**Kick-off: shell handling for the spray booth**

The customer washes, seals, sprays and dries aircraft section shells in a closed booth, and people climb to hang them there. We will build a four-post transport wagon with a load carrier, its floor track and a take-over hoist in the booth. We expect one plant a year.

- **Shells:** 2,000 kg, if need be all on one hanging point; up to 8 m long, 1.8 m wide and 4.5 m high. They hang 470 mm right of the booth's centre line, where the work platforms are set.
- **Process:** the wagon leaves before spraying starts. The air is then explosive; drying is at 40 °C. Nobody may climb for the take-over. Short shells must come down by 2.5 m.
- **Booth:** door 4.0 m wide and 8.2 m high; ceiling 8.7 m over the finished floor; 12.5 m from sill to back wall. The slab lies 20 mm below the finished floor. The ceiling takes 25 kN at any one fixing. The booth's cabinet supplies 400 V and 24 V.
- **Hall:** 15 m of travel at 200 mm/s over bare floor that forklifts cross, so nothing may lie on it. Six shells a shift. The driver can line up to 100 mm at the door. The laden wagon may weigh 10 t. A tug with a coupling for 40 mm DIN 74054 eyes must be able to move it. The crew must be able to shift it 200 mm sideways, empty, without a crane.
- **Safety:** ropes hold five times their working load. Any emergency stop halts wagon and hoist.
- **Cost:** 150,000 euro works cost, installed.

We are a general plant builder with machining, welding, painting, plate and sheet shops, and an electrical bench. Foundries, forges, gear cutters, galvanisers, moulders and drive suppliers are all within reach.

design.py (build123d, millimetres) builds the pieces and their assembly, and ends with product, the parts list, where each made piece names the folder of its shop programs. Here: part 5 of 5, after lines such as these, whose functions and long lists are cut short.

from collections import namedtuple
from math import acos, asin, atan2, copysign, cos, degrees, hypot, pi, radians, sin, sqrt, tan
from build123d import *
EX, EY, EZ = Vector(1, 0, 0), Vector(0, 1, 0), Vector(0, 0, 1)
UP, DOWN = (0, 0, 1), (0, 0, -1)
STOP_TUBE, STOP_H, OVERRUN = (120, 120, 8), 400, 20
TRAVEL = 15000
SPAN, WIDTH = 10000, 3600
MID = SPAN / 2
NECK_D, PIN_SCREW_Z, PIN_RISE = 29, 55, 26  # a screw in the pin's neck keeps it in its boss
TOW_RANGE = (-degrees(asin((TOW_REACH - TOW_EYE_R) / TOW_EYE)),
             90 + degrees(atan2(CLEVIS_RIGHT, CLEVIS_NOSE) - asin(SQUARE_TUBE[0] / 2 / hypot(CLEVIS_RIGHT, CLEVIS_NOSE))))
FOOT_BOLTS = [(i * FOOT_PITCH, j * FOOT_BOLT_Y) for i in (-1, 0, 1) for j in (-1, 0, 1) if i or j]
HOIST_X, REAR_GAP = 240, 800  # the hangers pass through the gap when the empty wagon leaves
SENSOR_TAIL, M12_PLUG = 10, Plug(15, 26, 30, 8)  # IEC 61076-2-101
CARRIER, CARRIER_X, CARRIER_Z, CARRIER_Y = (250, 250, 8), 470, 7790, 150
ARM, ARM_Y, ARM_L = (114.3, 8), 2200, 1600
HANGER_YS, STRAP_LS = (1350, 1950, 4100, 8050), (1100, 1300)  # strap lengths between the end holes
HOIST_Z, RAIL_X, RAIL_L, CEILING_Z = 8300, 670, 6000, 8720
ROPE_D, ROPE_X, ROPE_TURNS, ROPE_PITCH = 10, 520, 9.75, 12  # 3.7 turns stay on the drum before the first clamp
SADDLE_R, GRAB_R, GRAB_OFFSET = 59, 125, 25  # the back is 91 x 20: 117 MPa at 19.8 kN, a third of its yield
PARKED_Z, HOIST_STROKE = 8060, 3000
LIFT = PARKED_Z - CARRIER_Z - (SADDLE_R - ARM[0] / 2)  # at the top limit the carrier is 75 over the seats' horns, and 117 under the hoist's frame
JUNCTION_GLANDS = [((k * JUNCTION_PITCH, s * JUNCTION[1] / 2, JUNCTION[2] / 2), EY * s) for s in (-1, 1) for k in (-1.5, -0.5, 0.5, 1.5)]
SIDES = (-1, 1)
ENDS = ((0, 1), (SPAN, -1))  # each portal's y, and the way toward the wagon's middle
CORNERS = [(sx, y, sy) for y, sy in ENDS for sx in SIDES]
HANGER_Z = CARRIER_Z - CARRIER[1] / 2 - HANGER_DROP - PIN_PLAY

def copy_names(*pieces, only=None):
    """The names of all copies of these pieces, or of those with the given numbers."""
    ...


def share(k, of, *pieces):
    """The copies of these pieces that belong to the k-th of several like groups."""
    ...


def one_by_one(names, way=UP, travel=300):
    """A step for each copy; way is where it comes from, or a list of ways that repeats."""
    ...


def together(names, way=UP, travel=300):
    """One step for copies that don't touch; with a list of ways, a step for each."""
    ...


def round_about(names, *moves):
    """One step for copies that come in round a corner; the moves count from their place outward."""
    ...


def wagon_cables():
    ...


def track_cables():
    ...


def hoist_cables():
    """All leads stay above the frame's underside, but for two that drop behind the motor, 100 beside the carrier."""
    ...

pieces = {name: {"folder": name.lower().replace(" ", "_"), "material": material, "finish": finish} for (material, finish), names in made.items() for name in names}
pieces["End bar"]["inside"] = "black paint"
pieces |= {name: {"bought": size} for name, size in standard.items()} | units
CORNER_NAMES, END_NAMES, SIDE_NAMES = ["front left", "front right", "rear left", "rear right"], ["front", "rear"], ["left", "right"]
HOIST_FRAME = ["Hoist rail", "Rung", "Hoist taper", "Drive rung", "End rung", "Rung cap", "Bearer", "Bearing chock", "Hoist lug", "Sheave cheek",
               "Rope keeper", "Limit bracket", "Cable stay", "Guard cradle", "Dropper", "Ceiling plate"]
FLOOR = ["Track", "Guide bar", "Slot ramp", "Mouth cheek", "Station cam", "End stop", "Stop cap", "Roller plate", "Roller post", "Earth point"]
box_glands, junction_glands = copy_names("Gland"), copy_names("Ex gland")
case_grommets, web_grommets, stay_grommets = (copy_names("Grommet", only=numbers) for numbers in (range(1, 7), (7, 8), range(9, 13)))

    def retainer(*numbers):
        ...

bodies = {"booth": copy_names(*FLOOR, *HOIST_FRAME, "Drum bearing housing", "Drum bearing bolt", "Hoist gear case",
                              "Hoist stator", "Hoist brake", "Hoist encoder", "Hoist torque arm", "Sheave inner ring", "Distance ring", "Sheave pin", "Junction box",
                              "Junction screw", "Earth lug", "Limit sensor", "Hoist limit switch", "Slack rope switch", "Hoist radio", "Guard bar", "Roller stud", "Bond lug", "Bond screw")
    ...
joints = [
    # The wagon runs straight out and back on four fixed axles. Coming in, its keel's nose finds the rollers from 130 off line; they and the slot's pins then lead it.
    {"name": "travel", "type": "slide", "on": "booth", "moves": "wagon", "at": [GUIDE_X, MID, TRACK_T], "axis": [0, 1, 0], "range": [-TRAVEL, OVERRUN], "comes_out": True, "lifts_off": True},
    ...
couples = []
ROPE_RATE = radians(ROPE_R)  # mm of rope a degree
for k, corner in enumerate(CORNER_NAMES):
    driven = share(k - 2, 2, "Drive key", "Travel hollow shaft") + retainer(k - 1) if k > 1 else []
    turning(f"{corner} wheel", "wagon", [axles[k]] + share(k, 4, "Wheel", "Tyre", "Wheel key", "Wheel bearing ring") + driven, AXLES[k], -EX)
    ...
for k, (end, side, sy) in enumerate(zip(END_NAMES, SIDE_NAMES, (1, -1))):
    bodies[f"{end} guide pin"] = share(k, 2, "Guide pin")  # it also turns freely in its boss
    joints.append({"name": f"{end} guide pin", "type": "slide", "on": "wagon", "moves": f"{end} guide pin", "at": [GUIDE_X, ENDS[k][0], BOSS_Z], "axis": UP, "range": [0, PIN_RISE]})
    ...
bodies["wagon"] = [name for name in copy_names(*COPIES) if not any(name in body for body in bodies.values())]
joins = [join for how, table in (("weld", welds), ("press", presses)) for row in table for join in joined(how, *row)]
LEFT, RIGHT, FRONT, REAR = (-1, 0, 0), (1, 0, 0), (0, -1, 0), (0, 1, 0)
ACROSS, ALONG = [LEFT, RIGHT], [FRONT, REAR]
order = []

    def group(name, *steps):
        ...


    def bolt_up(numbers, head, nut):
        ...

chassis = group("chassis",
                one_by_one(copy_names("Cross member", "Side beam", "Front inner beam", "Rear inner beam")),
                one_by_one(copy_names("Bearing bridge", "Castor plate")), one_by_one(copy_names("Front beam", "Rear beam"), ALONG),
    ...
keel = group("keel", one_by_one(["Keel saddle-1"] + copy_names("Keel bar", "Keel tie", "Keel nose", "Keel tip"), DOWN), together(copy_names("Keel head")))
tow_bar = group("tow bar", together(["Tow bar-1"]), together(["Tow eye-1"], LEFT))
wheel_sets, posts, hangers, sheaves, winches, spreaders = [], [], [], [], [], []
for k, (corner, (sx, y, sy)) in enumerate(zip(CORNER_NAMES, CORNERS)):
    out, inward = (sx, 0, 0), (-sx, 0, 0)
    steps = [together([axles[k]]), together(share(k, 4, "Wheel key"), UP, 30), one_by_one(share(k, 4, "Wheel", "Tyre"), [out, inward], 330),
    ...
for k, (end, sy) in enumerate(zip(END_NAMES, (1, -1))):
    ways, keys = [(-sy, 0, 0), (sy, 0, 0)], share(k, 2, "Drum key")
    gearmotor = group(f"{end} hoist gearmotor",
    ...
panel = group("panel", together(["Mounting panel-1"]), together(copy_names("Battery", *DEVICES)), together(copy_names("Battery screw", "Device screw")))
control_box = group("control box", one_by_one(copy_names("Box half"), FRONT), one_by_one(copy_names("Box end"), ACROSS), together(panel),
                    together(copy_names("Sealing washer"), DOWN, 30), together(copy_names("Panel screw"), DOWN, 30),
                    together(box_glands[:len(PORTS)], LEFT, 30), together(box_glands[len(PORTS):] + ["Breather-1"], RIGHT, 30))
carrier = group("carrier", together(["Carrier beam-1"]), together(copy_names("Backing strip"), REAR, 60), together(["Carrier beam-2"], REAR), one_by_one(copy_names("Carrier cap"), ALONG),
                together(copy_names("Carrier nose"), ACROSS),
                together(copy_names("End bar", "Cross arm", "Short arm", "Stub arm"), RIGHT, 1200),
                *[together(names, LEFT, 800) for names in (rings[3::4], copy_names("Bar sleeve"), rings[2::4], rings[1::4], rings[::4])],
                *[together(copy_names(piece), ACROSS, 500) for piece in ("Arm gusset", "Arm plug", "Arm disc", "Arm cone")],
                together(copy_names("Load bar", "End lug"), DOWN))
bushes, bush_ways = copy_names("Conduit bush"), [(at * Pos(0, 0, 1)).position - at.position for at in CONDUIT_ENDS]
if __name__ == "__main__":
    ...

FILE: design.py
    rolling_chassis = group("rolling chassis", together(chassis), together(keel, DOWN), together(copy_names("Keel bolt"), DOWN, 120),
                            *[round_about(share(k, 6, piece), EZ * 40, EY * s * 200) for piece in ("Keel washer", "Keel nut") for k, s in enumerate((-1, 1, 1, -1, -1, 1))],
                            one_by_one(wheel_sets, DOWN, 600), together(copy_names("Wheel bearing bolt"), DOWN, 120), one_by_one(copy_names("Bush bolt")[:2], [RIGHT, LEFT], 380),
                            together(copy_names("Castor fork", "Cross wheel"), DOWN), together(copy_names("Castor bolt"), DOWN),
                            together(copy_names("Station sensor"), DOWN, 80), together(share(0, 3, "Sensor nut"), DOWN, 50),
                            together(case_grommets, FRONT, 20), together(web_grommets, [REAR, FRONT], 20), one_by_one(bushes[:4], bush_ways[:4], 15),
                            together(copy_names("Wheel guard"), DOWN), together(copy_names("Guard bolt", "Earth brush"), DOWN, 60), together(copy_names("Buffer"), REAR),
                            *[round_about([name], EY * -30, EZ * 200, EX * -s * 500) for name, s in zip(copy_names("Buffer nut"), SIDES)])
    hoist = group("hoist", one_by_one(["Hoist rail-1", "Rung-7", "Hoist rail-2"] + [name for name in copy_names(*HOIST_FRAME[1:]) if name != "Rung-7"]),
                  together(copy_names("Guard bar"), [LEFT, RIGHT, RIGHT, LEFT], 150), together(stay_grommets),
                  one_by_one(winches, UP, 600), together(copy_names("Drum bearing bolt"), UP, 120), one_by_one(copy_names("Bush bolt")[2:], ACROSS, 50),
                  one_by_one(sheaves), one_by_one(copy_names("Sheave pin"), [LEFT, RIGHT, RIGHT, LEFT], 120), one_by_one(retainer(7, 8, 9, 10), [RIGHT, LEFT, LEFT, RIGHT], 40),
                  together(copy_names("Junction box", "Earth lug", "Limit sensor", "Slack rope switch", "Hoist radio")), together(copy_names("Junction screw") + share(2, 3, "Sensor nut")),
                  together(junction_glands[:len(JUNCTION_GLANDS)], ALONG, 30), together(junction_glands[len(JUNCTION_GLANDS):], ALONG[::-1], 30), one_by_one(spreaders, DOWN, 600))
    foot_joints = []
    for piece, rise in (("Foot bolt", 120), ("Foot washer", -50), ("Foot nut", -50)):
        spots = list(zip(copy_names(piece), [(sx, x, y) for sx, *_ in CORNERS for x, y in FOOT_BOLTS]))
        for side in SIDES:
            foot_joints += round_about([name for name, (sx, x, y) in spots if sx == side and x * side > 0], EZ * rise, EX * side * 300)
            foot_joints += round_about([name for name, (sx, x, y) in spots if sx == side and x * side <= 0], EZ * rise, EX * side * -700)
    wagon = group("wagon", together(rolling_chassis), one_by_one(posts), foot_joints, one_by_one(bushes[4:], bush_ways[4:], 15),
                  together(copy_names("Joint bolt"), LEFT, 90), together(copy_names("Joint washer"), RIGHT, 50), together(copy_names("Joint nut"), RIGHT, 50),
                  together(tow_bar, FRONT), together(copy_names("Tow pin", "Park pin"), UP, 150), one_by_one(retainer(11), DOWN, 40),
                  one_by_one(control_box + copy_names("Box gasket")), together(copy_names("Lid spacer", "Seat sensor")),
                  together(copy_names("Box lid") + share(1, 3, "Sensor nut")), together(copy_names("Lid screw")), round_about(copy_names("Sensor plug"), EZ * -(M12_PLUG.grip + 0.5), EX * 150),
                  together(copy_names("Stop button", "Isolator", "Charge socket", "Antenna", "Sounder"), REAR, 120), together(copy_names("Case screw"), REAR, 120),
                  together(carrier), one_by_one(hangers, DOWN, 100), bolt_up(range(1, 5), RIGHT, LEFT))
    # Track and hoist go into the empty booth. The wagon is built in the hall, its posts plumbed as it stands on its wheels; it is rolled in, and its pins are dropped into the slot.
    order += one_by_one(copy_names(*FLOOR)) + together(copy_names("Roller stud", "Guide roller"), UP, 80) + together(copy_names("Bond lug"), RIGHT, 20)
    order += together(copy_names("Bond screw"), RIGHT, 20) + together(hoist, DOWN, 2000) + together(wagon, FRONT, TRAVEL)
    order += together(copy_names("Guide pin"), UP, 600) + together(copy_names("Pin screw"), RIGHT, 30)

    # ==================================================================== The take-over
    def hooks(paid_out):
        return {f"{end} drums": paid_out / ROPE_RATE for end in END_NAMES}

    # The saddles touch the cross arms with LIFT paid out. The arms slide in when the hooks are 74 to 164 lower; the rated load sags them by up to 25.
    OUTSIDE, CREEP, UNDER = 8600, 250, 130

    product = {
        "name": "Four-post transport wagon with load carrier and take-over hoist",
        "yearly": 1,
        "pieces": pieces,
        "bodies": bodies,
        "joins": joins,
        "joints": joints,
        "couples": couples,
        "followers": [{"joint": f"{end} guide pin", "between": [f"Guide pin-{k}", "Slot ramp-1"], "toward": -1} for k, end in enumerate(END_NAMES, 1)],
        "stops": [{"joint": "travel", "at": OVERRUN, "between": ["Buffer-1", "End stop-1"]},
                  *[{"joint": f"{end} guide pin", "at": at, "between": [f"Guide pin-{k}", f"{piece}-{k}"]}
                    for k, end in enumerate(END_NAMES, 1) for at, piece in ((0, "Guide boss"), (PIN_RISE, "Pin screw"))],
                  {"joint": "carrier lift", "at": 0, "between": ["End bar-1", "Wear pad-1"]},
                  {"joint": "tow bar", "at": TOW_RANGE[0], "between": ["Tow eye-1", "Front beam-1"]},
                  {"joint": "tow bar", "at": TOW_RANGE[1], "between": ["Tow bar-1", "Clevis side-1"]}],
        # Hoist: 7.5 Nm x 450 x 0.94 = 3170 Nm, of which the gearbox is rated for 2700: 31.8 kN in the ropes at 27 mm/s. The rated 2.8 t take 2340 Nm.
        "drives": [{"joint": "travel", "by": ["Travel stator-1", "Travel rotor-1"], "rated": 2600, "peak": 4200, "speed": 200, "brake": True},
                   {"joint": "rear right wheel", "by": ["Travel stator-2", "Travel rotor-2"], "rated": 360, "peak": 590, "speed": 82, "brake": True},
                   *[{"joint": f"{end} drums", "by": share(k, 2, "Hoist stator", "Hoist rotor"), "rated": 2700, "peak": 3170, "speed": 18, "brake": True} for k, end in enumerate(END_NAMES)]],
        # The carrier takes a 2 t shell on any of its hangers. With all of it on the foremost, the front hoist takes 2.8 t of shell and carrier, 72 % of that in its right rope.
        "tools": [{"on": "Carrier beam-1", "at": [CARRIER_X, MID, HANGER_Z], "payload_kg": 2000},
                  *[{"on": f"Grab hook-{k}", "at": [CARRIER_X, y + sy * ARM_Y, PARKED_Z], "payload_kg": 2800} for k, (y, sy) in enumerate(ENDS, 2)]],
        "carries": [{"on": copy_names("Load bar"), "newtons": 19620}],
        # Wagon, 48 V (10 mm2): battery > 60 A fuse > isolator > contactors 1 and 2 in series > both inverters > battery. Charge socket > 25 A fuse > battery > socket.
        # Wagon, 24 V, 4 A: isolator > 4 A fuse > converter > safety relay > controller > radio link (blue). CAN (purple) joins controller, radio link and inverters.
        # Each inverter feeds its motor (orange, 4 x 2.5, 17 A, 28 A peak) and its brake (black, 24 V 1 A), and reads its encoder (green).
        # Four stop buttons and the radio link's safety outputs (yellow, two channels) open the safety relay, which drops both contactors: the spring brakes close.
        # The radio link hears the handset and both hoists through the antenna. Its outputs open when the handset's key is let go, on any stop, and when a link is lost.
        # The seat sensors' leads go down the right posts' conduits to the stop buttons' sockets, and on in the yellow cables. The sounder and both station sensors go to the controller.
        # The controller sounds while the wagon moves, slows it by the encoders' count, and stops it by the station sensors; it stops short if they don't answer in time.
        # On entry it holds each travel drive to its rated 360 Nm, to spare the keel's rollers.
        # Interlock: the wagon travels only with both hoists at their top limit, or creeps its last 250 with the carrier seated and the hooks at pick-up height.
        # The hoists run only with the wagon at rest: on station, at the start of its creep, or out of the booth. They stop if one seat sensor clears and the other doesn't.
        # Every stop button, the wagon's or the booth's, stops both. The booth frees spray and heat only once the wagon has left, and lets it in only after the purge.
        # For towing, at a walk and behind a braked tug, both clutch levers are put out of gear through the rear beam's hand holes.
        # Earth: two brushes run on the tracks, which are bonded to the slab's earth points. End bars, cross arms, hook saddles and hanger holes are bare where they bear.
        # Hoist, 400 V 3 x 4 A and 24 V 2 A for each end: from the booth's cabinet, with its fuses, stop circuit and inverters, to the socket on each junction box.
        # From there: motor (orange, 4 x 1.5 with earth), brake (black), encoder (green), top limit sensor, radio (purple) and the frame's earth. The inverters trip on overload.
        # The geared limit switch (final top, lowest) and two slack rope switches (yellow) open positively, and drop the hoist's contactor.
        # Four compacted 10 mm ropes (100 kN; 19.8 kN at most in use) run from the drums over the sheaves to the hooks. Each is one rope, drawn as its fall and its turns
        "cables": wagon_cables() + hoist_cables() + track_cables(),
        "order": order,
        "stands": False,
        "mounted": copy_names("Track", "Guide bar", "Slot ramp", "Roller plate", "Earth point", "Ceiling plate"),  # by the building's M12 and M16 anchors, which are not drawn
        # The mass is an estimate: 6.5 t for wagon and carrier, about 1 t for the hoist and a little more for the floor track.
        "spec": {"grams": 8700000, "size": [WIDTH + 30, None, CEILING_Z],
                 "loads": [{"on": "Grab hook-2", "newtons": 19800, "way": DOWN, "at": [HOIST_X + ROPE_X, ARM_Y, PARKED_Z - SADDLE_R]},
                           {"on": "Load bar-1", "newtons": 19620, "way": DOWN, "at": [CARRIER_X, HANGER_YS[0], HANGER_Z]}]},
        "show": [{"move": {"travel": -OUTSIDE}, "seconds": 1.4},
                 {"move": hooks(HOIST_STROKE), "seconds": 0.7},
                 {"move": hooks(0), "seconds": 0.7},
                 {"move": {"travel": -CREEP}, "seconds": 1.6},
                 {"move": hooks(LIFT + UNDER), "seconds": 0.5},
                 {"move": {"travel": 0}, "seconds": 0.4},
                 {"move": hooks(LIFT), "seconds": 0.2},
                 {"move": {**hooks(0), "carrier lift": LIFT}, "seconds": 1}],
    }
